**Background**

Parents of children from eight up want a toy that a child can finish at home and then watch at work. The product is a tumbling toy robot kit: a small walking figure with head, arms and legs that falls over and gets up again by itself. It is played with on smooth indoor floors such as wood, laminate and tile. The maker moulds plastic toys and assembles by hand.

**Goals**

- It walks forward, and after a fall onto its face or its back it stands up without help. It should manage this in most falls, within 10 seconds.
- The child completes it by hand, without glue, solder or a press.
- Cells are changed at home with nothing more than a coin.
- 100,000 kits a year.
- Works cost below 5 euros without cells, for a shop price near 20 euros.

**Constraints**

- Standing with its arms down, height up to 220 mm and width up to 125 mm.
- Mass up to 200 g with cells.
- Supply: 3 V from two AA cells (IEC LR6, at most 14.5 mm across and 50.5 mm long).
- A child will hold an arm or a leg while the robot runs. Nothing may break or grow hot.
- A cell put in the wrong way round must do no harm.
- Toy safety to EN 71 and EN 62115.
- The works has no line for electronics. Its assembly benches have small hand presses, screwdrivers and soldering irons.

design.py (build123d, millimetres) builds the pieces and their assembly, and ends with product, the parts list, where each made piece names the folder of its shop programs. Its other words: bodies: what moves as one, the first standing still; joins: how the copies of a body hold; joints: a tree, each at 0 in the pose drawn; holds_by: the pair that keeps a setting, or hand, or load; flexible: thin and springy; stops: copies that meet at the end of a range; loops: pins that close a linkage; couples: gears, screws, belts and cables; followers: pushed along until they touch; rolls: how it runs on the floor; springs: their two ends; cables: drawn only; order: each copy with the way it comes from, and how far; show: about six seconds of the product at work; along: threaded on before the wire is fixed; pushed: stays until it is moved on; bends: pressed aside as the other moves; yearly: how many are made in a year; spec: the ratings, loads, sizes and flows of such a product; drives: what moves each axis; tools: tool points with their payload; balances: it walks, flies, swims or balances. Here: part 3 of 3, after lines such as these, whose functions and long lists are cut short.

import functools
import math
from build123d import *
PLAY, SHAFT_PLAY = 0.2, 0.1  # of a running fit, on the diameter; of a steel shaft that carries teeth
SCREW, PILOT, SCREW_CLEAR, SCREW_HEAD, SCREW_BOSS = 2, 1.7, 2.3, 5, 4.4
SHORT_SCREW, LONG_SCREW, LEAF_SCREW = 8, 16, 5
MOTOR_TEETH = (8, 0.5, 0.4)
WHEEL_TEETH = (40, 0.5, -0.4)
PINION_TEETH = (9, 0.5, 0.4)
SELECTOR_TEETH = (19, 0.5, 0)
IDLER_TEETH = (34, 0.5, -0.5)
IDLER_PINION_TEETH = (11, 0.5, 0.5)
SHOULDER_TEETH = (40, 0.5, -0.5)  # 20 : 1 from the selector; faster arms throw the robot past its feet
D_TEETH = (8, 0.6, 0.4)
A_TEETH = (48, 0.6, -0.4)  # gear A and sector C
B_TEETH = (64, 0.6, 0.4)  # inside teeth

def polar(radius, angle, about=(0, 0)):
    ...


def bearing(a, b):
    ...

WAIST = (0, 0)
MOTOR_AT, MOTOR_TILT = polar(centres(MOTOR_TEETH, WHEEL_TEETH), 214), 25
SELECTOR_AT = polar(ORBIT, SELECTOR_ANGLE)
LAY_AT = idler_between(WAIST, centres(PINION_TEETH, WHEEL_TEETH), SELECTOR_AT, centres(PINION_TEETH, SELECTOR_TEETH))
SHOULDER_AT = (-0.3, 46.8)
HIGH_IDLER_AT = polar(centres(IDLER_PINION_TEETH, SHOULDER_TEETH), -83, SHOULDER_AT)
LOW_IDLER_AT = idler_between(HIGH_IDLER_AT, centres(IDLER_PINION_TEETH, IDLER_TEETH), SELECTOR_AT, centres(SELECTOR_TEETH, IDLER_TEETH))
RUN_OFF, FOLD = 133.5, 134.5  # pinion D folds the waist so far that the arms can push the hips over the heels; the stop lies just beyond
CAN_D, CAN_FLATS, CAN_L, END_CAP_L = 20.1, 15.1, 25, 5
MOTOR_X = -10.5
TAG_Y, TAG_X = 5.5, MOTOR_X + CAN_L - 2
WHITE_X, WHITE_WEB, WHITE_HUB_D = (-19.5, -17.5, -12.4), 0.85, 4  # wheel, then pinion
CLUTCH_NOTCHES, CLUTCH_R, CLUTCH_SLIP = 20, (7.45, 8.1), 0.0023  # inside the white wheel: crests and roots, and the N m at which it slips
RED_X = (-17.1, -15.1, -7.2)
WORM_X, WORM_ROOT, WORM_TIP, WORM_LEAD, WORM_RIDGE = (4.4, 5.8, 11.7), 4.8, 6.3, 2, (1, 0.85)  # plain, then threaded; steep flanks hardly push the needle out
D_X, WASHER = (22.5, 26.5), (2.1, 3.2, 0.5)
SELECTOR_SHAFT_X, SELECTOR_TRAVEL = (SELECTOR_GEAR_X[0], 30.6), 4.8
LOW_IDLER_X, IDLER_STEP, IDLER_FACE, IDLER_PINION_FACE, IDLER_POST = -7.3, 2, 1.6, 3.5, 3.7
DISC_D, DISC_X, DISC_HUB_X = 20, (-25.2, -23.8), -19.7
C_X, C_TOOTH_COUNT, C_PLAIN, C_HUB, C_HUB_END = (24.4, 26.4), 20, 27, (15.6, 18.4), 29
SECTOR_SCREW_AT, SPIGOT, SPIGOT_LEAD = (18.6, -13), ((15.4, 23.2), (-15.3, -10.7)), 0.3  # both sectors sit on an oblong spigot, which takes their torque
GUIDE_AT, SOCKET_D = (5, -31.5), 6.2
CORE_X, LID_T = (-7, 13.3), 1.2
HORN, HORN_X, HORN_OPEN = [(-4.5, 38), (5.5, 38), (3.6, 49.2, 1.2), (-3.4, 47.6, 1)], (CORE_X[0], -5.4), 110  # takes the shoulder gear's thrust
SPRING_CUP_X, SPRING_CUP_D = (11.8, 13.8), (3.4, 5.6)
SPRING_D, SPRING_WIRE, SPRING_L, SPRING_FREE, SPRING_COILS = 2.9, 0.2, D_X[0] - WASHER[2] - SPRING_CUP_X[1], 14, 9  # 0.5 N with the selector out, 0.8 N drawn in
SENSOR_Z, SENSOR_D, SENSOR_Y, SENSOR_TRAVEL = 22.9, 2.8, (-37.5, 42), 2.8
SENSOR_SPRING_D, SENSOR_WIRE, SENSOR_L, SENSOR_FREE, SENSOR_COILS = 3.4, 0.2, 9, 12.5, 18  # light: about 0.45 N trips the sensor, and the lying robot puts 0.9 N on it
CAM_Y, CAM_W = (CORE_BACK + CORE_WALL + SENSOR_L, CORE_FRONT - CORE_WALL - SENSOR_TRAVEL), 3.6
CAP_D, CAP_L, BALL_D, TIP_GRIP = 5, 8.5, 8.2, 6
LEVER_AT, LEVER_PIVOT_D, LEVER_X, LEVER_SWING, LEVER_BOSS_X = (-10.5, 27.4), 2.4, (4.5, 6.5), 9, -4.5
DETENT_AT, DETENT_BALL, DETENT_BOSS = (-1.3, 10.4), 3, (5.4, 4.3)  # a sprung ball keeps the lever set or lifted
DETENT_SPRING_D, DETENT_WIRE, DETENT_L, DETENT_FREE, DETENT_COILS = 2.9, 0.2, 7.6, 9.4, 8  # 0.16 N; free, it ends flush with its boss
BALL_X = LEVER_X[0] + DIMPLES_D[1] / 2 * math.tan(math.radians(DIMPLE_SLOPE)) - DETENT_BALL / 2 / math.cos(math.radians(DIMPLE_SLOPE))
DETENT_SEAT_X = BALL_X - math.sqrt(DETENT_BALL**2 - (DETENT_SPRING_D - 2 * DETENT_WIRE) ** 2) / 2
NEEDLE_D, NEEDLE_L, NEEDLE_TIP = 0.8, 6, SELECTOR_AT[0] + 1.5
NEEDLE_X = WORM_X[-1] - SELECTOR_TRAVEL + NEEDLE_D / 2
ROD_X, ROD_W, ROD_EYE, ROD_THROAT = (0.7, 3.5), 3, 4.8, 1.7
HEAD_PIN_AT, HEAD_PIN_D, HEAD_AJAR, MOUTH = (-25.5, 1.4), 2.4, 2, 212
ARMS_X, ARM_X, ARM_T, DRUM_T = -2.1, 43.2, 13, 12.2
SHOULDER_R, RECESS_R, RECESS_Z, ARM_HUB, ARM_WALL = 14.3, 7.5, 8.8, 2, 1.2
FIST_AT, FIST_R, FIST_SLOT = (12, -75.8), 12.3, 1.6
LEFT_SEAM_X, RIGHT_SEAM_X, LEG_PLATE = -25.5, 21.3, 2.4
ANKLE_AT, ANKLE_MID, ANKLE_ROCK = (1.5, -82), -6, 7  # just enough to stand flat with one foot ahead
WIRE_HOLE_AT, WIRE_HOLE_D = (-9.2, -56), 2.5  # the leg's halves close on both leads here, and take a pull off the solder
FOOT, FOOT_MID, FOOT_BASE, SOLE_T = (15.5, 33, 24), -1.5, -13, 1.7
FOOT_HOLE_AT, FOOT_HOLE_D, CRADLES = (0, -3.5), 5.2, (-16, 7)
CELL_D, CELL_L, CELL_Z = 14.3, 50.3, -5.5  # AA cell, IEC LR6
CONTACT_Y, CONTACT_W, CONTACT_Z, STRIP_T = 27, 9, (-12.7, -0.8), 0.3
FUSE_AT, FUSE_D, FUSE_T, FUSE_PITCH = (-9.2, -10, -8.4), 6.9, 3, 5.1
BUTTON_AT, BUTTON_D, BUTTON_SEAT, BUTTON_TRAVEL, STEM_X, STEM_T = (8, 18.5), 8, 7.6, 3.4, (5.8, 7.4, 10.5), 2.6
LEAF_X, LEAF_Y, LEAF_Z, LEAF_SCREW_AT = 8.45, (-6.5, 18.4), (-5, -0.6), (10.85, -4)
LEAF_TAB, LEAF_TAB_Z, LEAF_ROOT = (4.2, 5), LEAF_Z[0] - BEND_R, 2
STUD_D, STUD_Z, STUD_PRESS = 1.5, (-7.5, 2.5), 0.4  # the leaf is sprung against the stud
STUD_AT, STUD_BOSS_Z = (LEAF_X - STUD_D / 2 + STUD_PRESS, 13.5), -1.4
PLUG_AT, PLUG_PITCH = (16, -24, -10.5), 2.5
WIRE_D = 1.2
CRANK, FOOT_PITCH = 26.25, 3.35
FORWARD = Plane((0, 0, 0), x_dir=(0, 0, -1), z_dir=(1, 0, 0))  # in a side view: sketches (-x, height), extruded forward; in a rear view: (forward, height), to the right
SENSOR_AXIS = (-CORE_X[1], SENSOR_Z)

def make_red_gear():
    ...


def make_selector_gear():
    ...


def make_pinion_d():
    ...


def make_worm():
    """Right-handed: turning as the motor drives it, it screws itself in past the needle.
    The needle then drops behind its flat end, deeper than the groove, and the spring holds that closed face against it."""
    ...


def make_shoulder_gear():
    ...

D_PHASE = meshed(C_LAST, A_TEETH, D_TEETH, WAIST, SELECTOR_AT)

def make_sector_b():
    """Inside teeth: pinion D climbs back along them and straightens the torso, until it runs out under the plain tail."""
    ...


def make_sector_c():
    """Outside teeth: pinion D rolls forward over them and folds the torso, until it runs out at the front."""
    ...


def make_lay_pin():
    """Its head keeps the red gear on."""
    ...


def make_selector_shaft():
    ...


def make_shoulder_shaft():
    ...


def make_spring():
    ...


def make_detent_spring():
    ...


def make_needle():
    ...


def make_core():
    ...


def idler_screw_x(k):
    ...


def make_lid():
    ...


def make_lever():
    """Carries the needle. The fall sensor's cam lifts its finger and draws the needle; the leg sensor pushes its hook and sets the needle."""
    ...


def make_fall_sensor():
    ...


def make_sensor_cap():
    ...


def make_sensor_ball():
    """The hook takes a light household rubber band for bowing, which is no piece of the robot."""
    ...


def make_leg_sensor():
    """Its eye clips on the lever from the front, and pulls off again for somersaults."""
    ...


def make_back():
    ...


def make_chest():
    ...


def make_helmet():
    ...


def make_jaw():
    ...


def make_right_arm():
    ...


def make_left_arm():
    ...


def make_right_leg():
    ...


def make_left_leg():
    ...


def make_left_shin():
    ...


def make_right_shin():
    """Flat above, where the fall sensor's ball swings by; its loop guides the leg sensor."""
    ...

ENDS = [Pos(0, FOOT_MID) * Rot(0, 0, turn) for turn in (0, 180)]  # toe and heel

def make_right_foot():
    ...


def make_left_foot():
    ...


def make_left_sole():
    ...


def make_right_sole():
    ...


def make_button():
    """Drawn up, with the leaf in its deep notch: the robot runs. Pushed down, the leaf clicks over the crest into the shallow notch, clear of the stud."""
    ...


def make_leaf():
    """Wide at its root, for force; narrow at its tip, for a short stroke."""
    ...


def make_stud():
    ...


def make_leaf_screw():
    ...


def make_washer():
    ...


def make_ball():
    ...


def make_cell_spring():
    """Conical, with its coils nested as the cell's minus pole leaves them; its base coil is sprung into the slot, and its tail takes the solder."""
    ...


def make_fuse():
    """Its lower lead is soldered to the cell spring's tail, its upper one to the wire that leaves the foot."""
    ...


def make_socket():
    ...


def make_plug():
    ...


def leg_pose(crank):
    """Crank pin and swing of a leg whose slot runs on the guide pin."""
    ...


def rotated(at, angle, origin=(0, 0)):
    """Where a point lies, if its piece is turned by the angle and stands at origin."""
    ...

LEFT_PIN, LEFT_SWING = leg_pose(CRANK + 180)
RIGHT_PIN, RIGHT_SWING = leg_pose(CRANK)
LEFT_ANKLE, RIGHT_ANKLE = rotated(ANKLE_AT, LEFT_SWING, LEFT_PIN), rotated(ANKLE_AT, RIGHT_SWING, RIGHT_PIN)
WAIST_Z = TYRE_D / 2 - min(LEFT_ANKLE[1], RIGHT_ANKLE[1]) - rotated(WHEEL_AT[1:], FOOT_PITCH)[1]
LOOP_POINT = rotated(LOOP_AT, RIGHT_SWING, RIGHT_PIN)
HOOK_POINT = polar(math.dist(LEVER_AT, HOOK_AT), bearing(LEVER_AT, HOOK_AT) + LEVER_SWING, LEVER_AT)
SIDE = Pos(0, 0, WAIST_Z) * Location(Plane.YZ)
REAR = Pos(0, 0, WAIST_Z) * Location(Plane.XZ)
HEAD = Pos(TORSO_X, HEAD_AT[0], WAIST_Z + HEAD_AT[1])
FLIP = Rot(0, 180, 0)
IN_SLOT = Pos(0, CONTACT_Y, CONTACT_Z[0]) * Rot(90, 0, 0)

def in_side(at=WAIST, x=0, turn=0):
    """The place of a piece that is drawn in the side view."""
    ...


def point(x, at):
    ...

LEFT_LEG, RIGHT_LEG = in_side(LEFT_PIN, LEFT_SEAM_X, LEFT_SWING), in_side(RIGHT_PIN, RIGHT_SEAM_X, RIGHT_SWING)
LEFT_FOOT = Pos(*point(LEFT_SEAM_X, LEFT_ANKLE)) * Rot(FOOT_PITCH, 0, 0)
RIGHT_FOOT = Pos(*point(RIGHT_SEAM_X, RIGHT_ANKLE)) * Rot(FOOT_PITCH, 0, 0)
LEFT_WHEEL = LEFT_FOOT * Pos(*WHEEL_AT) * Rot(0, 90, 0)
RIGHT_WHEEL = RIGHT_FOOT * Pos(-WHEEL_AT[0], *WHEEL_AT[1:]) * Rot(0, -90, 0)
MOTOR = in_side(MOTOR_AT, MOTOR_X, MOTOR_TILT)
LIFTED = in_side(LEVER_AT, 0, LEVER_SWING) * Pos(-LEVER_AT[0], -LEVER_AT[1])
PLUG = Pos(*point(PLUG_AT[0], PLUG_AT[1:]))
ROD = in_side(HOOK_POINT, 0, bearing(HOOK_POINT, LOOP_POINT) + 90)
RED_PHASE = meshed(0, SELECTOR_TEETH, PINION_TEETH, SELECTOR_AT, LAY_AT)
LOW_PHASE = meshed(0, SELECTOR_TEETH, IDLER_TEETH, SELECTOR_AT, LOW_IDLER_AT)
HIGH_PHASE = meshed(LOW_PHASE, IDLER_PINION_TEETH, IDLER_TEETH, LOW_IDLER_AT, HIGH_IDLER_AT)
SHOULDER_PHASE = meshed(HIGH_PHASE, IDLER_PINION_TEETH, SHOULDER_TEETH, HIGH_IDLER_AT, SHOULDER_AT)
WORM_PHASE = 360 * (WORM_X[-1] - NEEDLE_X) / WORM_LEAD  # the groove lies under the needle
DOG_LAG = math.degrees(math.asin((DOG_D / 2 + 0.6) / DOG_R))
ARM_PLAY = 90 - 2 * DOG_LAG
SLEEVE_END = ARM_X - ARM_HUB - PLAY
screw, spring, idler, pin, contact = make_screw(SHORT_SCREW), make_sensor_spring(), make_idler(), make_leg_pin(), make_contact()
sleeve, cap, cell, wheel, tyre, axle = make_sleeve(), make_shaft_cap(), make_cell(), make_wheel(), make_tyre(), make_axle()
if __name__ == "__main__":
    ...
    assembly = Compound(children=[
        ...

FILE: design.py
        SIDE * make_sector_b(),  # Sector B-1
        SIDE * make_sector_c(),  # Sector C-1
        in_side(SECTOR_SCREW_AT, C_X[1] - 0.6) * screw,  # Screw-1
        SIDE * make_core(),  # Core-1
        SIDE * make_lid(),  # Core lid-1
        *[in_side(at, CORE_X[1] + LID_T) * screw for at in (LAY_AT, HIGH_IDLER_AT)],  # Screw
        *[in_side(at, idler_screw_x(k)) * FLIP * screw for k, at in enumerate((LOW_IDLER_AT, HIGH_IDLER_AT))],  # Screw
        in_side(LAY_AT) * make_lay_pin(),  # Lay pin-1
        in_side(LAY_AT, 0, RED_PHASE) * make_red_gear(),  # Red gear-1
        in_side(SELECTOR_AT) * make_selector_shaft(),  # Selector shaft-1
        in_side(SELECTOR_AT) * make_selector_gear(),  # Selector gear-1
        in_side(SELECTOR_AT, 0, WORM_PHASE) * make_worm(),  # Worm-1
        in_side(SELECTOR_AT, 0, D_PHASE) * make_pinion_d(),  # Pinion D-1
        in_side(SELECTOR_AT, D_X[0] - WASHER[2]) * make_washer(),  # Thrust washer-1
        in_side(SELECTOR_AT, SPRING_CUP_X[1]) * make_spring(),  # Spring-1
        *[SIDE * Location(FORWARD) * Pos(*SENSOR_AXIS, y) * spring for y in (CAM_Y[0] - SENSOR_L, CAM_Y[1])],  # Sensor spring
        in_side(DETENT_AT, DETENT_SEAT_X - DETENT_L) * make_detent_spring(),  # Detent spring-1
        in_side(DETENT_AT, BALL_X) * make_ball(),  # Detent ball-1
        LIFTED * make_lever(),  # Needle lever-1
        LIFTED * Location(FORWARD) * Pos(-NEEDLE_X, SELECTOR_AT[1], NEEDLE_TIP) * make_needle(),  # Needle-1
        SIDE * make_fall_sensor(),  # Fall sensor-1
        SIDE * Location(FORWARD) * Pos(*SENSOR_AXIS, SENSOR_Y[0] + TIP_GRIP) * FLIP * make_sensor_cap(),  # Sensor cap-1
        SIDE * Location(FORWARD) * Pos(*SENSOR_AXIS, SENSOR_Y[1] - TIP_GRIP + BALL_D / 2 + 0.9) * make_sensor_ball(),  # Sensor ball-1
        ROD * make_leg_sensor(),  # Leg sensor-1
        in_side(LOW_IDLER_AT, LOW_IDLER_X, LOW_PHASE) * idler,  # Red idler-1
        in_side(HIGH_IDLER_AT, LOW_IDLER_X - IDLER_STEP, HIGH_PHASE) * idler,  # White idler-1
        in_side(SHOULDER_AT) * make_shoulder_shaft(),  # Shoulder shaft-1
        in_side(SHOULDER_AT, 0, SHOULDER_PHASE) * make_shoulder_gear(),  # Shoulder gear-1
        in_side(SHOULDER_AT, ARMS_X - SLEEVE_END, 180 - DOG_LAG) * FLIP * sleeve,  # Sleeve-1
        in_side(SHOULDER_AT, ARMS_X + SLEEVE_END, 180 - DOG_LAG) * sleeve,  # Sleeve-2
        in_side(SHOULDER_AT, ARMS_X - ARM_X) * make_left_arm(),  # Left arm-1
        in_side(SHOULDER_AT, ARMS_X + ARM_X) * make_right_arm(),  # Right arm-1
        in_side(SHOULDER_AT, ARMS_X - ARM_X - RECESS_Z - PLAY) * FLIP * cap,  # Shaft cap-1
        in_side(SHOULDER_AT, ARMS_X + ARM_X + RECESS_Z + PLAY) * cap,  # Shaft cap-2
        REAR * make_chest(),  # Chest-1
        REAR * make_back(),  # Back-1
        HEAD * make_jaw(),  # Jaw-1
        HEAD * Pos(0, *HEAD_PIN_AT) * Rot(HEAD_AJAR, 0, 0) * Pos(0, -HEAD_PIN_AT[0], -HEAD_PIN_AT[1]) * make_helmet(),  # Helmet-1
        LEFT_LEG * make_left_leg(),  # Left leg-1
        LEFT_LEG * make_left_shin(),  # Left shin-1
        RIGHT_LEG * make_right_leg(),  # Right leg-1
        RIGHT_LEG * make_right_shin(),  # Right shin-1
        in_side(LEFT_PIN, DISC_X[0]) * FLIP * pin,  # Leg pin-1
        in_side(GUIDE_AT, LEFT_SEAM_X + 0.3) * FLIP * pin,  # Leg pin-2
        in_side(GUIDE_AT, RIGHT_SEAM_X - 0.3) * pin,  # Leg pin-3
        LEFT_FOOT * make_left_foot(),  # Left foot-1
        RIGHT_FOOT * make_right_foot(),  # Right foot-1
        LEFT_FOOT * make_left_sole(),  # Left sole-1
        RIGHT_FOOT * make_right_sole(),  # Right sole-1
        *[place * ENDS[0] * IN_SLOT * contact for place in (LEFT_FOOT, RIGHT_FOOT)],  # Contact
        *[place * ENDS[1] * IN_SLOT * make_cell_spring() for place in (LEFT_FOOT, RIGHT_FOOT)],  # Cell spring
        *[place * make_fuse() for place in (LEFT_FOOT, RIGHT_FOOT)],  # Fuse
        *[place * Pos(0, FOOT_MID - CELL_L / 2, CELL_Z) * Rot(-90, 0, 0) * cell for place in (LEFT_FOOT, RIGHT_FOOT)],  # Cell
        *[place * wheel for place in (LEFT_WHEEL, RIGHT_WHEEL)],  # Wheel
        *[place * tyre for place in (LEFT_WHEEL, RIGHT_WHEEL)],  # Tyre
        *[place * axle for place in (LEFT_WHEEL, RIGHT_WHEEL)],  # Axle
        LEFT_FOOT * make_button(),  # Button-1
        LEFT_FOOT * make_leaf(),  # Switch leaf-1
        LEFT_FOOT * Pos(*STUD_AT) * make_stud(),  # Switch stud-1
        LEFT_FOOT * Pos(*LEAF_SCREW_AT, LEAF_TAB_Z - STRIP_T) * FLIP * make_leaf_screw(),  # Leaf screw-1
        PLUG * make_socket(),  # Socket-1
        PLUG * make_plug(),  # Plug-1
    ])

# ---------------------------------------------------------------- product

GREY, DARK, WHITE, RED, NATURAL = "#6f828a plastic", "#3f474e plastic", "#f1eff3 plastic", "#cf3238 plastic", "#efe9e2 plastic"
RED_PVC, BLACK_PVC, YELLOW_PVC = "#e0282c plastic", "black plastic", "#f6c02c plastic"
ABS, POM, RUBBER, WIRE_STEEL = "ABS", "acetal (POM)", "rubber NR", "bolt steel 23MnB4"
LEFT, RIGHT, FRONT, BEHIND, ABOVE = [-1, 0, 0], [1, 0, 0], [0, 1, 0], [0, -1, 0], [0, 0, 1]
MOTOR_NAME, PLUG_NAME = "toy motor FA-130, 3 V, 12300 rpm, 0.56 A, side tags", "wire-to-wire connector, 2 poles, 2.5 mm pitch, keyed, 3 A"


def made(material, finish, folder, **more):
    return {"folder": folder, "material": material, "finish": finish, **more}


def bought_screw(length):
    thread = {"male": True, "d": SCREW, "pitch": -0.6, "from": [0, 0, 0], "to": [0, 0, -length]}
    return {"bought": f"washer-head thread-forming screw 2 x {length}, cross recess", "material": "steel", "finish": "nickel", "threads": [thread]}


def spot(place, x, y, z):
    return list((place * Pos(x, y, z)).position)


def hinge(name, on, moves, at, **more):
    return {"name": name, "type": "hinge", "on": on, "moves": moves, "at": at, "axis": RIGHT, **more}


def put(*copies, way, travel, **more):
    return {"put": list(copies), "from": way, "travel": travel, **more}


def ankle_range(swing):
    return [swing + ANKLE_MID - FOOT_PITCH + way * ANKLE_ROCK for way in (-1, 1)]


def foot_steps(hand, k, inside, outside):
    down, up = ([0, *polar(1, FOOT_PITCH + angle)] for angle in (-90, 90))
    switch = [put("Switch stud-1", way=down, travel=25), put("Switch leaf-1", way=down, travel=25), put("Leaf screw-1", way=down, travel=25), put("Button-1", way=up, travel=25)]
    return [
        {"group": f"wheel {k}", "steps": [{"put": [f"Wheel-{k}"]}, put(f"Tyre-{k}", way=outside, travel=6)]},
        {"group": f"sole {k}", "steps": [{"put": [f"{hand} sole-1"]}, put(f"@wheel {k}", way=down, travel=12), put(f"Axle-{k}", way=inside, travel=15)]},
        {"group": f"leg {k}", "steps": [
            {"put": [f"{hand} foot-1"]}, put(f"Contact-{k}", f"Cell spring-{k}", way=down, travel=20), put(f"Fuse-{k}", way=down, travel=15), *(switch if hand == "Left" else []),
            put(f"{hand} leg-1", way=outside, travel=25), put(f"{hand} shin-1", way=inside, travel=30),
            put(f"Cell-{k}", way=down, travel=25), put(f"@sole {k}", way=down, travel=20)]}]


def arm_steps(hand, k, way):
    return [put(f"Sleeve-{k}", way=way, travel=40), put(f"{hand} arm-1", way=way, travel=25), put(f"Shaft cap-{k}", way=way, travel=10)]


def clamp(value, low, high):
    return min(max(value, low), high)


def at_turn(turn):
    """Where things stand when the selector has turned so many degrees since the start. The waist follows by its teeth."""
    to_rise = max(UPRIGHT - turn, 0) / RISE_RATIO
    fold, crank = min(turn / FOLD_RATIO, RUN_OFF, to_rise), max(turn / FOLD_RATIO - to_rise - CRANK_IDLE, 0)
    move = {"selector": -turn, "shift": -clamp(WORM_LEAD * (turn - NEEDLE_IN) / 360, 0, SELECTOR_TRAVEL), "crank": crank, "roll": STRIDE * crank / 360}
    move["lever"] = -next(swing for start, swing in NEEDLE_WAY[::-1] if turn >= start)
    shoulders = min(min(turn, OFF_IDLERS) / ARM_RATIO, fold)  # once free, the idlers run back under the arms' weight
    move["red idler"] = -shoulders * ARM_RATIO * ratio(SELECTOR_TEETH, IDLER_TEETH)
    for hand, lead, swing in (("left", 180, LEFT_SWING), ("right", 0, RIGHT_SWING)):
        move[f"{hand} ankle"] = clamp(swing - leg_pose(CRANK + crank + lead)[1], *ankle_range(swing))  # the foot stays level
        move[f"{hand} arm"] = min(fold - shoulders, ARM_PLAY / 2)  # the arm hangs, until half its play on the dog is used up
    return move


def ratio(driver, follower):
    return -driver[0] / follower[0]


def couple(follows, drive, gearing, *between):
    return {"follows": follows, "drive": drive, "ratio": gearing, "between": list(between)}


def via(body, place, *points):
    return [(body, spot(place, *p)) for p in points]


def wire(colour, stations):
    """A lead that runs smoothly through its stations (body, point)."""
    points = [Vector(*at) for _, at in stations]
    steps = [(b - a).normalized() for a, b in zip(points, points[1:])]
    ways = [(a + b).normalized() for a, b in zip(steps[:1] + steps, steps + steps[-1:])]
    return {"d": WIRE_D, "finish": colour, "through": [[body, at, list(way)] for (body, at), way in zip(stations, ways)]}


def up_the_leg(hand, foot_place, leg_place, side):
    """Through the hole in the foot's top, inside the calf and out by its notch; two leads lie side by side."""
    x = side * (WIRE_D / 2 + 0.05)
    return via(f"{hand} foot", foot_place, (x, FOOT_HOLE_AT[1] - 1, 9.5)) + via(f"{hand} leg", leg_place, (-3.6, -63.5, x), (*WIRE_HOLE_AT, x))


def from_fuse(hand, foot_place):
    """From the fuse's upper lead, over the cell."""
    return via(f"{hand} foot", foot_place, (FUSE_AT[0], FUSE_AT[1] - 5.3, FUSE_AT[2] + FUSE_PITCH / 2), (-8.4, -16, -1.2), (-6, -12.8, 2.6), (-2.2, -7, 4.8))


def from_ear(hand, foot_place):
    """From the contact's ear at the toe, along the right side of the cell and over it."""
    return via(f"{hand} foot", foot_place, (6.2, FOOT_MID + CONTACT_Y - STRIP_T, -11.4), (7.4, 19.5, -11), (9, 12.5, -6), (7, FOOT_HOLE_AT[1] + 6, 1), (2.6, FOOT_HOLE_AT[1] + 1.2, 5))


HIPS = Pos(0, 0, WAIST_Z)
UPPER_PIN, LOWER_PIN = PLUG_PITCH / 2, -PLUG_PITCH / 2
HOOK_IN = -4  # the leg sensor is tilted so far forward in its loop before its eye clips on
STRIDE = 9  # in one turn of the crank; the feet slip for the rest of their 26 mm
MOTOR_RPM, EFFICIENCY = 9700, 0.85
FOLD_RATIO, RISE_RATIO = -ratio(A_TEETH, D_TEETH), -ratio(B_TEETH, D_TEETH)  # turns of the selector to one of the waist, or of the crank
ARM_RATIO = -ratio(IDLER_TEETH, SELECTOR_TEETH) * ratio(IDLER_TEETH, IDLER_PINION_TEETH) * ratio(SHOULDER_TEETH, IDLER_PINION_TEETH)
CLUTCH_RATIO = ratio(SELECTOR_TEETH, PINION_TEETH) * ratio(WHEEL_TEETH, PINION_TEETH)  # turns of the clutch to one of the selector
SELECTOR_SPEED = -6 * MOTOR_RPM * ratio(MOTOR_TEETH, WHEEL_TEETH) / CLUTCH_RATIO
SELECTOR_TORQUE = CLUTCH_SLIP * CLUTCH_RATIO * EFFICIENCY

# Degrees of the selector since the start: the needle finds the groove; the idlers are left; pinion D takes gear A along; it runs off sector B
NEEDLE_IN, OFF_IDLERS, ON_A, UPRIGHT = 720, 990, 1083, 2167
CRANK_IDLE = 6 * 360 / A_TEETH[0]  # by then gear A has missed six teeth
DRAWN_IN = NEEDLE_IN + 360 * SELECTOR_TRAVEL / WORM_LEAD
NEEDLE_WAY = [(0, 0), (NEEDLE_IN - 10, 1.4), (NEEDLE_IN, 4.5), (DRAWN_IN + 1, LEVER_SWING)]  # the lever's swing from there on: lifted, on the ridge, in the groove, set
TURNS = [0, NEEDLE_IN / 2, NEEDLE_IN - 10, NEEDLE_IN, OFF_IDLERS, ON_A, *range(1296, 6481, 288)]

product = {
    "name": "Tumbling toy robot",
    "yearly": 100000,
    "balances": True,
    "pieces": {
        "Left frame": made(ABS, RED, "left_frame"),
        "Right frame": made(ABS, RED, "right_frame"),
        "Motor pinion": made(POM, NATURAL, "motor_pinion"),
        "White gear": made(POM, NATURAL, "white_gear"),
        "White pinion": made(POM, NATURAL, "white_pinion", flexible=True),  # in its two spring arms
        "Red gear": made(POM, RED, "red_gear"),
        "Selector gear": made(POM, RED, "selector_gear"),
        "Worm": made(POM, NATURAL, "worm"),
        "Pinion D": made(POM, NATURAL, "pinion_d"),
        "Gear A": made(POM, RED, "gear_a"),
        "Sector B": made(POM, RED, "sector_b"),
        "Sector C": made(POM, RED, "sector_c"),
        "Crank disc": made(POM, RED, "crank_disc"),
        "Red idler": made(POM, RED, "idler"),
        "White idler": made(POM, NATURAL, "idler"),
        "Shoulder gear": made(POM, NATURAL, "shoulder_gear"),
        "Crank shaft": made(WIRE_STEEL, "nickel", "crank_shaft"),
        "Lay pin": made(WIRE_STEEL, "nickel", "lay_pin"),
        "Selector shaft": made(WIRE_STEEL, "nickel", "selector_shaft"),
        "Shoulder shaft": made(WIRE_STEEL, "nickel", "shoulder_shaft"),
        "Spring": made("stainless steel 304", "stainless steel", "spring"),
        "Sensor spring": made("stainless steel 304", "stainless steel", "sensor_spring"),
        "Detent spring": made("stainless steel 304", "stainless steel", "detent_spring"),
        "Needle": made(WIRE_STEEL, "nickel", "needle"),
        "Core": made(ABS, GREY, "core"),
        "Core lid": made(ABS, GREY, "lid"),
        "Needle lever": made(POM, RED, "lever"),
        "Fall sensor": made(POM, RED, "fall_sensor"),
        "Sensor cap": made(POM, WHITE, "sensor_cap"),
        "Sensor ball": made(POM, WHITE, "sensor_ball"),
        "Leg sensor": made(POM, RED, "leg_sensor"),
        "Sleeve": made(ABS, GREY, "sleeve"),
        "Shaft cap": made(ABS, GREY, "shaft_cap"),
        "Left arm": made(ABS, DARK, "left_arm"),
        "Right arm": made(ABS, DARK, "right_arm"),
        "Chest": made(ABS, WHITE, "chest"),
        "Back": made(ABS, WHITE, "back"),
        "Jaw": made(ABS, GREY, "jaw"),
        "Helmet": made(ABS, GREY, "helmet"),
        "Left leg": made(ABS, DARK, "left_leg"),
        "Right leg": made(ABS, DARK, "right_leg"),
        "Left shin": made(ABS, DARK, "left_shin"),
        "Right shin": made(ABS, DARK, "right_shin"),
        "Leg pin": made(POM, RED, "leg_pin"),
        "Left foot": made(ABS, WHITE, "left_foot"),
        "Right foot": made(ABS, WHITE, "right_foot"),
        "Left sole": made(ABS, WHITE, "left_sole"),
        "Right sole": made(ABS, WHITE, "right_sole"),
        "Wheel": made(POM, RED, "wheel"),
        "Axle": made(POM, RED, "axle"),
        "Tyre": made(RUBBER, "black rubber", "tyre"),
        "Button": made(ABS, GREY, "button"),
        "Contact": made("phosphor bronze", "nickel", "contact", flexible=True),
        "Switch leaf": made("phosphor bronze", "nickel", "leaf", flexible=True),
        "Switch stud": made("brass C260", "nickel", "stud"),
        "Motor can": {"bought": MOTOR_NAME, "material": "steel", "finish": "zinc steel", "grams": 14.6},
        "Motor end cap": {"bought": MOTOR_NAME, "material": "PA6", "finish": "#e6dcc8 plastic", "grams": 1.5},
        "Motor shaft": {"bought": MOTOR_NAME, "material": "steel", "finish": "steel", "grams": 0.9},
        "Socket": {"bought": PLUG_NAME, "material": "PA6", "finish": WHITE, "grams": 0.4},
        "Plug": {"bought": PLUG_NAME, "material": "PA6", "finish": WHITE, "grams": 0.3},
        "Cell": {"bought": "CELL AA", "grams": 23},
        "Thrust washer": {"bought": "nylon thrust washer 2.1 x 3.2 x 0.5", "material": "PA6", "finish": NATURAL},
        "Detent ball": {"bought": "BALL 3"},
        "Cell spring": {"bought": "conical battery spring for AA, 9.4 mm base, 7 mm free, 1 N/mm", "material": "spring steel", "finish": "nickel", "grams": 0.25, "flexible": True},
        "Fuse": {"bought": "resettable PTC fuse, radial, 0.75 A hold, 1.3 A trip, 6 V", "material": "PA6", "finish": "#d9a520 plastic", "grams": 0.3},
        "Screw": bought_screw(SHORT_SCREW),
        "Frame screw": bought_screw(LONG_SCREW),
        "Leaf screw": {"bought": "TAPPING 2x5"},
    },
    "bodies": {
        "hips": ["Left frame-1"],
        "rotor": ["Motor shaft-1", "Motor pinion-1"],
        "white gear": ["White gear-1"],
        "white pinion": ["White pinion-1"],
        "crank": ["Crank shaft-1", "Gear A-1", "Crank disc-1", "Leg pin-1"],
        "torso": ["Core-1", "Core lid-1", "Screw-2", "Screw-3", "Screw-4", "Screw-5", "Lay pin-1", "Sensor spring-1", "Sensor spring-2", "Detent spring-1", "Chest-1", "Back-1", "Jaw-1"],
        "helmet": ["Helmet-1"],
        "red gear": ["Red gear-1"],
        "spring seat": ["Thrust washer-1", "Spring-1"],
        "selector": ["Selector shaft-1", "Selector gear-1", "Worm-1", "Pinion D-1"],
        "lever": ["Needle lever-1", "Needle-1"],
        "detent": ["Detent ball-1"],
        "fall sensor": ["Fall sensor-1", "Sensor cap-1", "Sensor ball-1"],
        "leg sensor": ["Leg sensor-1"],
        "red idler": ["Red idler-1"],
        "white idler": ["White idler-1"],
        "shoulders": ["Shoulder shaft-1", "Shoulder gear-1", "Sleeve-1", "Sleeve-2", "Shaft cap-1", "Shaft cap-2"],
        "left arm": ["Left arm-1"],
        "right arm": ["Right arm-1"],
        "left leg": ["Left leg-1", "Left shin-1"],
        "right leg": ["Right leg-1", "Right shin-1"],
        "left foot": ["Left foot-1", "Left sole-1", "Contact-1", "Cell spring-1", "Fuse-1", "Cell-1", "Switch leaf-1", "Switch stud-1", "Leaf screw-1"],
        "right foot": ["Right foot-1", "Right sole-1", "Contact-2", "Cell spring-2", "Fuse-2", "Cell-2"],
        "left wheel": ["Wheel-1", "Tyre-1", "Axle-1"],
        "right wheel": ["Wheel-2", "Tyre-2", "Axle-2"],
        "button": ["Button-1"],
        "connector": ["Socket-1", "Plug-1"],
    },
    "joins": [
        *[[a + "-1", b + "-1", "press"] for a, b in [
            ("Left frame", "Right frame"), ("Sector C", "Right frame"), ("Motor pinion", "Motor shaft"), ("Gear A", "Crank shaft"), ("Crank disc", "Crank shaft"),
            ("Lay pin", "Core"), ("Selector gear", "Selector shaft"), ("Worm", "Selector shaft"), ("Pinion D", "Selector shaft"), ("Needle", "Needle lever"),
            ("Sensor cap", "Fall sensor"), ("Sensor ball", "Fall sensor"), ("Shoulder gear", "Shoulder shaft"), ("Chest", "Core"), ("Back", "Core"),
            ("Left shin", "Left leg"), ("Right shin", "Right leg"), ("Switch stud", "Left foot")]],
        *[[f"Fuse-{k}", f"Cell spring-{k}", "solder"] for k in (1, 2)],
        ["Leg pin-1", "Crank disc-1", "snap"], ["Leg pin-2", "Left frame-1", "snap"], ["Leg pin-3", "Right frame-1", "snap"], ["Leg sensor-1", "Needle lever-1", "snap"],
        *[[f"{piece}-{k}", "Shoulder shaft-1", "press"] for piece in ("Sleeve", "Shaft cap") for k in (1, 2)],
        *[[f"{piece}-{k}", f"Wheel-{k}", "press"] for piece in ("Axle", "Tyre") for k in (1, 2)],
        ["Jaw-1", "Chest-1", "snap"], ["Helmet-1", "Jaw-1", "snap"], ["Left sole-1", "Left foot-1", "snap"], ["Right sole-1", "Right foot-1", "snap"],
    ],
    "joints": [
        hinge("waist", "hips", "torso", point(0, WAIST), range=[-FOLD, 0]),
        hinge("crank", "hips", "crank", point(0, WAIST)),
        hinge("motor", "hips", "rotor", point(0, MOTOR_AT)),
        hinge("white gear", "hips", "white gear", point(WHITE_X[0], WAIST)),
        hinge("white pinion", "torso", "white pinion", point(WHITE_X[1], WAIST)),
        hinge("red gear", "torso", "red gear", point(RED_X[1], LAY_AT)),
        {"name": "shift", "type": "slide", "on": "torso", "moves": "spring seat", "at": point(D_X[0], SELECTOR_AT), "axis": RIGHT, "range": [-SELECTOR_TRAVEL, 0]},  # the shaft slides and turns in the same two bores, moved by spring and worm; the washer only rides on it
        hinge("selector", "spring seat", "selector", point(D_X[0], SELECTOR_AT)),
        hinge("red idler", "torso", "red idler", point(LOW_IDLER_X, LOW_IDLER_AT)),
        hinge("white idler", "torso", "white idler", point(LOW_IDLER_X - IDLER_STEP, HIGH_IDLER_AT)),
        hinge("shoulders", "torso", "shoulders", point(0, SHOULDER_AT)),
        hinge("left arm", "shoulders", "left arm", point(ARMS_X - ARM_X, SHOULDER_AT), range=[0, ARM_PLAY], holds_by="load"),  # each arm hangs by its weight until its dog or the floor turns it
        hinge("right arm", "shoulders", "right arm", point(ARMS_X + ARM_X, SHOULDER_AT), range=[0, ARM_PLAY], holds_by="load"),
        hinge("mouth", "torso", "helmet", spot(HEAD, 0, *HEAD_PIN_AT), range=[0, MOUTH], holds_by="load"),  # the helmet lies on the jaw by its weight, and a tumble throws it open
        hinge("left leg", "crank", "left leg", point(LEFT_SEAM_X, LEFT_PIN)),
        hinge("right leg", "crank", "right leg", point(RIGHT_SEAM_X, RIGHT_PIN)),
        hinge("left ankle", "left leg", "left foot", point(LEFT_SEAM_X, LEFT_ANKLE), range=ankle_range(LEFT_SWING), holds_by="load", lifted=True),
        hinge("right ankle", "right leg", "right foot", point(RIGHT_SEAM_X, RIGHT_ANKLE), range=ankle_range(RIGHT_SWING), holds_by="load", lifted=True),
        hinge("left wheel", "left foot", "left wheel", list(LEFT_WHEEL.position)),  # both wheels turn forward only: backward their square axle ends jam
        hinge("right wheel", "right foot", "right wheel", list(RIGHT_WHEEL.position)),
        {"name": "fall sensor", "type": "slide", "on": "torso", "moves": "fall sensor", "at": point(CORE_X[1], (0, SENSOR_Z)), "axis": FRONT, "range": [-SENSOR_TRAVEL, SENSOR_TRAVEL]},
        hinge("lever", "torso", "lever", point(NEEDLE_X, LEVER_AT), range=[-LEVER_SWING, 0], after={"shift": -SELECTOR_TRAVEL}, holds_by=["Detent ball-1", "Needle lever-1"]),
        {"name": "detent", "type": "slide", "on": "torso", "moves": "detent", "at": point(BALL_X, DETENT_AT), "axis": RIGHT, "range": [-0.5, 0.6]},
        hinge("leg sensor", "lever", "leg sensor", point(sum(ROD_X) / 2, HOOK_POINT)),
        {"name": "button", "type": "slide", "on": "left foot", "moves": "button", "at": spot(LEFT_FOOT, *BUTTON_AT, BUTTON_SEAT), "axis": [0, *polar(1, FOOT_PITCH + 90)], "range": [-BUTTON_TRAVEL, 0], "holds_by": ["Switch leaf-1", "Button-1"]},
        hinge("connector", "hips", "connector", list(PLUG.position), slack=True),
    ],
    "stops": [
        {"joint": "waist", "at": -FOLD, "between": ["Chest-1", "Left frame-1"]},
        *[{"joint": f"{hand.lower()} ankle", "at": at, "between": [f"{hand} foot-1", f"{hand} leg-1"]} for hand, swing in (("Left", LEFT_SWING), ("Right", RIGHT_SWING)) for at in ankle_range(swing)],
        {"joint": "waist", "at": 0, "between": ["Core-1", "Motor end cap-1"]},
        *[{"joint": "lever", "at": at, "between": ["Needle lever-1", "Core-1"]} for at in (-LEVER_SWING, 0)],
        {"joint": "mouth", "at": 0, "between": ["Helmet-1", "Jaw-1"]},
        {"joint": "button", "at": -BUTTON_TRAVEL, "between": ["Button-1", "Left foot-1"]},
        *[{"joint": "fall sensor", "at": way * SENSOR_TRAVEL, "between": ["Fall sensor-1", "Core lid-1"]} for way in (-1, 1)],
    ],
    "loops": [
        {"type": "slot", "between": ["left leg", "hips"], "at": point(LEFT_SEAM_X, GUIDE_AT), "axis": RIGHT, "along": [0, *polar(1, LEFT_SWING - 90)]},
        {"type": "slot", "between": ["right leg", "hips"], "at": point(RIGHT_SEAM_X, GUIDE_AT), "axis": RIGHT, "along": [0, *polar(1, RIGHT_SWING - 90)]},
    ],
    # The motor runs one way and turns the selector (207 rpm) through the slip clutch. Couples are the gears that stay in mesh; the selector pushes whatever it has slid into.
    # Out, as it stands, D rolls over sector C and folds the waist (8 : 48, 34 rpm) until it runs off at 133.5 degrees, and the idlers turn the arms (10 rpm).
    # Drawn in by its worm, it leaves both: D turns gear A and the crank (8 : 48, 34 rpm), and climbs sector B (8 : 64, 26 rpm) until the torso is upright.
    "couples": [
        couple("red gear", "selector", ratio(SELECTOR_TEETH, PINION_TEETH), "Red gear-1", "Selector gear-1"),
        couple("white pinion", "red gear", ratio(WHEEL_TEETH, PINION_TEETH), "White pinion-1", "Red gear-1"),
        couple("white gear", "white pinion", 1, "White gear-1", "White pinion-1"),
        couple("motor", "white gear", ratio(WHEEL_TEETH, MOTOR_TEETH), "Motor pinion-1", "White gear-1"),
        couple("white idler", "red idler", ratio(IDLER_PINION_TEETH, IDLER_TEETH), "White idler-1", "Red idler-1"),
        couple("shoulders", "white idler", ratio(IDLER_PINION_TEETH, SHOULDER_TEETH), "Shoulder gear-1", "White idler-1"),
    ],
    "followers": [
        {"joint": "waist", "between": ["Pinion D-1", "Sector C-1", "Sector B-1"], "pushed": True},
        {"joint": "crank", "between": ["Gear A-1", "Pinion D-1"], "pushed": True},
        {"joint": "red idler", "between": ["Red idler-1", "Selector gear-1"], "pushed": True},
        {"joint": "leg sensor", "between": ["Leg sensor-1", "Right shin-1"], "pushed": True},
        {"joint": "detent", "between": ["Detent ball-1", "Needle lever-1"], "toward": 1},
    ],
    # The clutch passes no more than this, which is 0.1 N m at waist or crank and 0.29 N m at the shoulders. The motor then gives 0.5 mN m of its rated 0.75.
    "drives": [{"joint": "selector", "by": ["Motor can-1", "Motor shaft-1"], "rated": SELECTOR_TORQUE, "peak": SELECTOR_TORQUE, "speed": SELECTOR_SPEED}],

    "tools": [{"on": f"{hand} arm-1", "at": point(ARMS_X + side * (ARM_X + DRUM_T / 2), rotated(FIST_AT, 0, SHOULDER_AT)), "payload_kg": 0} for hand, side in (("Left", -1), ("Right", 1))],  # the fists only push
    "rolls": {"along": FRONT, "wheels": [["left wheel", "Tyre-1"], ["right wheel", "Tyre-2"]]},  # it walks: only the wheel of the foot that slides ahead rolls
    "bends": [["Switch leaf-1", "Button-1"], ["White pinion-1", "White gear-1"]],
    "springs": [
        {"copy": "Detent spring-1", "from": ["torso", point(DETENT_SEAT_X - DETENT_L, DETENT_AT)], "to": ["detent", point(DETENT_SEAT_X, DETENT_AT)]},
        {"copy": "Spring-1", "from": ["torso", point(SPRING_CUP_X[1], SELECTOR_AT)], "to": ["spring seat", point(SPRING_CUP_X[1] + SPRING_L, SELECTOR_AT)]},
        {"copy": "Sensor spring-1", "from": ["torso", point(CORE_X[1], (CAM_Y[0] - SENSOR_L, SENSOR_Z))], "to": ["fall sensor", point(CORE_X[1], (CAM_Y[0], SENSOR_Z))]},
        {"copy": "Sensor spring-2", "from": ["torso", point(CORE_X[1], (CAM_Y[1] + SENSOR_L, SENSOR_Z))], "to": ["fall sensor", point(CORE_X[1], (CAM_Y[1], SENSOR_Z))]},
    ],
    # One rail: 3 V from two AA cells in series, one in each foot; 26 AWG wire. One load, the motor: 0.45 A at most, for the clutch slips before it can stall.
    # Each cell has its own fuse at its minus pole, so a short between any two leads passes through one.
    # Left cell + > contact > stud > switch leaf (the stop button lifts it) > red > connector > motor > connector > black > fuse > spring > right cell -;
    # right cell + > contact > yellow > fuse > spring > left cell -. The sensors are mechanical.
    "cables": [
        wire(RED_PVC, via("left foot", LEFT_FOOT, (6.2, FOOT_MID + CONTACT_Y - STRIP_T, -11.4), (6.3, 21, -11.1), (7.4, 16, -10.3), (*STUD_AT, STUD_Z[0]))),
        wire(RED_PVC, via("left foot", LEFT_FOOT, (LEAF_X, LEAF_Y[0] + 0.3, LEAF_Z[1]), (6.6, -6.2, 2.4), (2.6, -4.8, 5)) + up_the_leg("left", LEFT_FOOT, LEFT_LEG, 1)
             + via("hips", HIPS, (-21, -4, -45), (-14, -11, -35), (-7, -17, -30.5), (3.5, -23, -33.5), (16, -27, -39), (26, -28, -35.5), (32, -28, -27.5), (34, -27, -19), (30.5, -25, -13)) + via("connector", PLUG, (8, 0, LOWER_PIN))),
        wire(YELLOW_PVC, from_fuse("left", LEFT_FOOT) + up_the_leg("left", LEFT_FOOT, LEFT_LEG, -1)
             + via("hips", HIPS, (-22.5, -5, -44), (-16.5, -12, -35.5), (-5, -19.5, -28), (4, -27, -18), (12, -31, -8.5), (18, -33, -2.5), (26, -33, -1), (35, -31, -4.5), (38.8, -28, -12), (37.4, -24, -19.5), (28, -19, -26.5), (23, -15, -35.5), (22, -11, -46))
             + (from_ear("right", RIGHT_FOOT) + up_the_leg("right", RIGHT_FOOT, RIGHT_LEG, 1))[::-1]),
        wire(BLACK_PVC, from_fuse("right", RIGHT_FOOT) + up_the_leg("right", RIGHT_FOOT, RIGHT_LEG, -1)
             + via("hips", HIPS, (20.4, -8, -45), (20.2, -7.6, -33), (20.4, -10.6, -26), (23, -15.6, -25.4), (26.5, -18.4, -30.5), (31.5, -20, -35.5), (35.5, -22.5, -37.5), (39, -26, -33.5), (39.6, -27.5, -25), (36.6, -26, -15), (31.5, -24, -10)) + via("connector", PLUG, (8, 0, UPPER_PIN))),
        wire(BLACK_PVC, via("connector", PLUG, (-8, 0, UPPER_PIN)) + via("hips", HIPS, (1.5, -24.4, -9.6), (-3.2, -24.4, -5.2), (0, -23.6, -0.2), (6.4, -22.6, -0.4)) + via("hips", MOTOR, (-CAN_FLATS / 2 - 1.2, TAG_Y, TAG_X - MOTOR_X))),
        wire(RED_PVC, via("connector", PLUG, (-8, 0, LOWER_PIN)) + via("hips", HIPS, (1, -26, -11.8), (-4.4, -23.4, -14.4), (-1, -18, -17.4), (6, -16.2, -17.4)) + via("hips", MOTOR, (-CAN_FLATS / 2 - 1.2, -TAG_Y, TAG_X - MOTOR_X))),
    ],
    "order": [
        {"group": "motor", "steps": [{"put": ["Motor can-1", "Motor end cap-1", "Motor shaft-1"]}, put("Motor pinion-1", way=LEFT, travel=8)]},
        {"group": "selector", "steps": [{"put": ["Selector shaft-1"]}, put("Worm-1", way=RIGHT, travel=30)]},
        {"group": "lever", "steps": [{"put": ["Needle lever-1"]}, put("Needle-1", way=[0, *polar(1, 180 + LEVER_SWING)], travel=10)]},
        {"group": "fall sensor", "steps": [{"put": ["Fall sensor-1"]}, put("Sensor spring-1", way=BEHIND, travel=40), put("Sensor spring-2", way=FRONT, travel=45)]},
        {"group": "gearbox", "steps": [
            {"put": ["Core-1"]}, put("@selector", way=RIGHT, travel=30), put("Selector gear-1", way=LEFT, travel=10),
            put("Detent spring-1", way=RIGHT, travel=22), put("Detent ball-1", way=RIGHT, travel=15), put("@lever", way=RIGHT, travel=25), put("@fall sensor", way=RIGHT, travel=10), put("Core lid-1", way=RIGHT, travel=22),
            put("Screw-2", "Screw-3", way=RIGHT, travel=12), put("Spring-1", way=RIGHT, travel=20), put("Thrust washer-1", way=RIGHT, travel=12), put("Pinion D-1", way=RIGHT, travel=12),
            put("Red idler-1", way=LEFT, travel=10), put("Screw-4", way=LEFT, travel=12), put("White idler-1", way=LEFT, travel=10), put("Screw-5", way=LEFT, travel=12),
            put("Red gear-1", way=LEFT, travel=15), put("Lay pin-1", way=LEFT, travel=20)]},
        {"put": ["Left frame-1"]},
        put("@motor", way=RIGHT, travel=30), put("Right frame-1", way=RIGHT, travel=20), put("Frame screw-1", way=RIGHT, travel=22),
        put("@gearbox", way=ABOVE, travel=40),
        {"group": "crank", "steps": [{"put": ["Crank shaft-1"]}, put("Gear A-1", way=RIGHT, travel=8)]},
        put("@crank", way=RIGHT, travel=60), put("White pinion-1", way=LEFT, travel=20), put("White gear-1", way=LEFT, travel=12), put("Crank disc-1", way=LEFT, travel=10), put("Sector B-1", way=RIGHT, travel=20),
        *foot_steps("Right", 2, LEFT, RIGHT), put("@leg 2", way=RIGHT, travel=50), put("Leg pin-3", way=RIGHT, travel=15),
        put("Sector C-1", way=RIGHT, travel=15), put("Screw-1", way=RIGHT, travel=15),
        *foot_steps("Left", 1, RIGHT, LEFT), put("@leg 1", way=LEFT, travel=30), put("Leg pin-1", "Leg pin-2", way=LEFT, travel=15),
        put("Leg sensor-1", way=[0, *polar(1, bearing(LOOP_POINT, HOOK_POINT) + HOOK_IN)], travel=145, turn={"at": point(ROD_X[0], LOOP_POINT), "axis": RIGHT, "angle": HOOK_IN}),
        {"group": "shoulders", "steps": [{"put": ["Shoulder shaft-1"]}, put("Shoulder gear-1", way=LEFT, travel=55), *arm_steps("Left", 1, LEFT), *arm_steps("Right", 2, RIGHT)]},
        put("@shoulders", way=[0, *polar(1, HORN_OPEN)], travel=100), put("Chest-1", way=FRONT, travel=50), put("Back-1", way=BEHIND, travel=50),
        put("Sensor cap-1", way=BEHIND, travel=10), put("Sensor ball-1", way=FRONT, travel=10),
        {"group": "head", "steps": [{"put": ["Jaw-1"]}, put("Helmet-1", way=ABOVE, travel=15)]}, put("@head", way=ABOVE, travel=15),
        put("Socket-1", way=BEHIND, travel=20), put("Plug-1", way=LEFT, travel=10),
    ],
    "show": [
        *[{"move": at_turn(turn), "seconds": (turn - before) / SELECTOR_SPEED, "steady": True} for before, turn in zip(TURNS, TURNS[1:])],
        {"move": {"fall sensor": SENSOR_TRAVEL, "lever": 0}, "seconds": 0.3},  # a fall draws the needle
        {"move": {"fall sensor": 0, "shift": 0}, "seconds": 0.3},  # and the spring throws the selector out
    ],
    "spec": {"size": [110, None, 200], "grams": 175, "volts": 3, "watts": 1.4},  # the mass with cells is an estimate
}
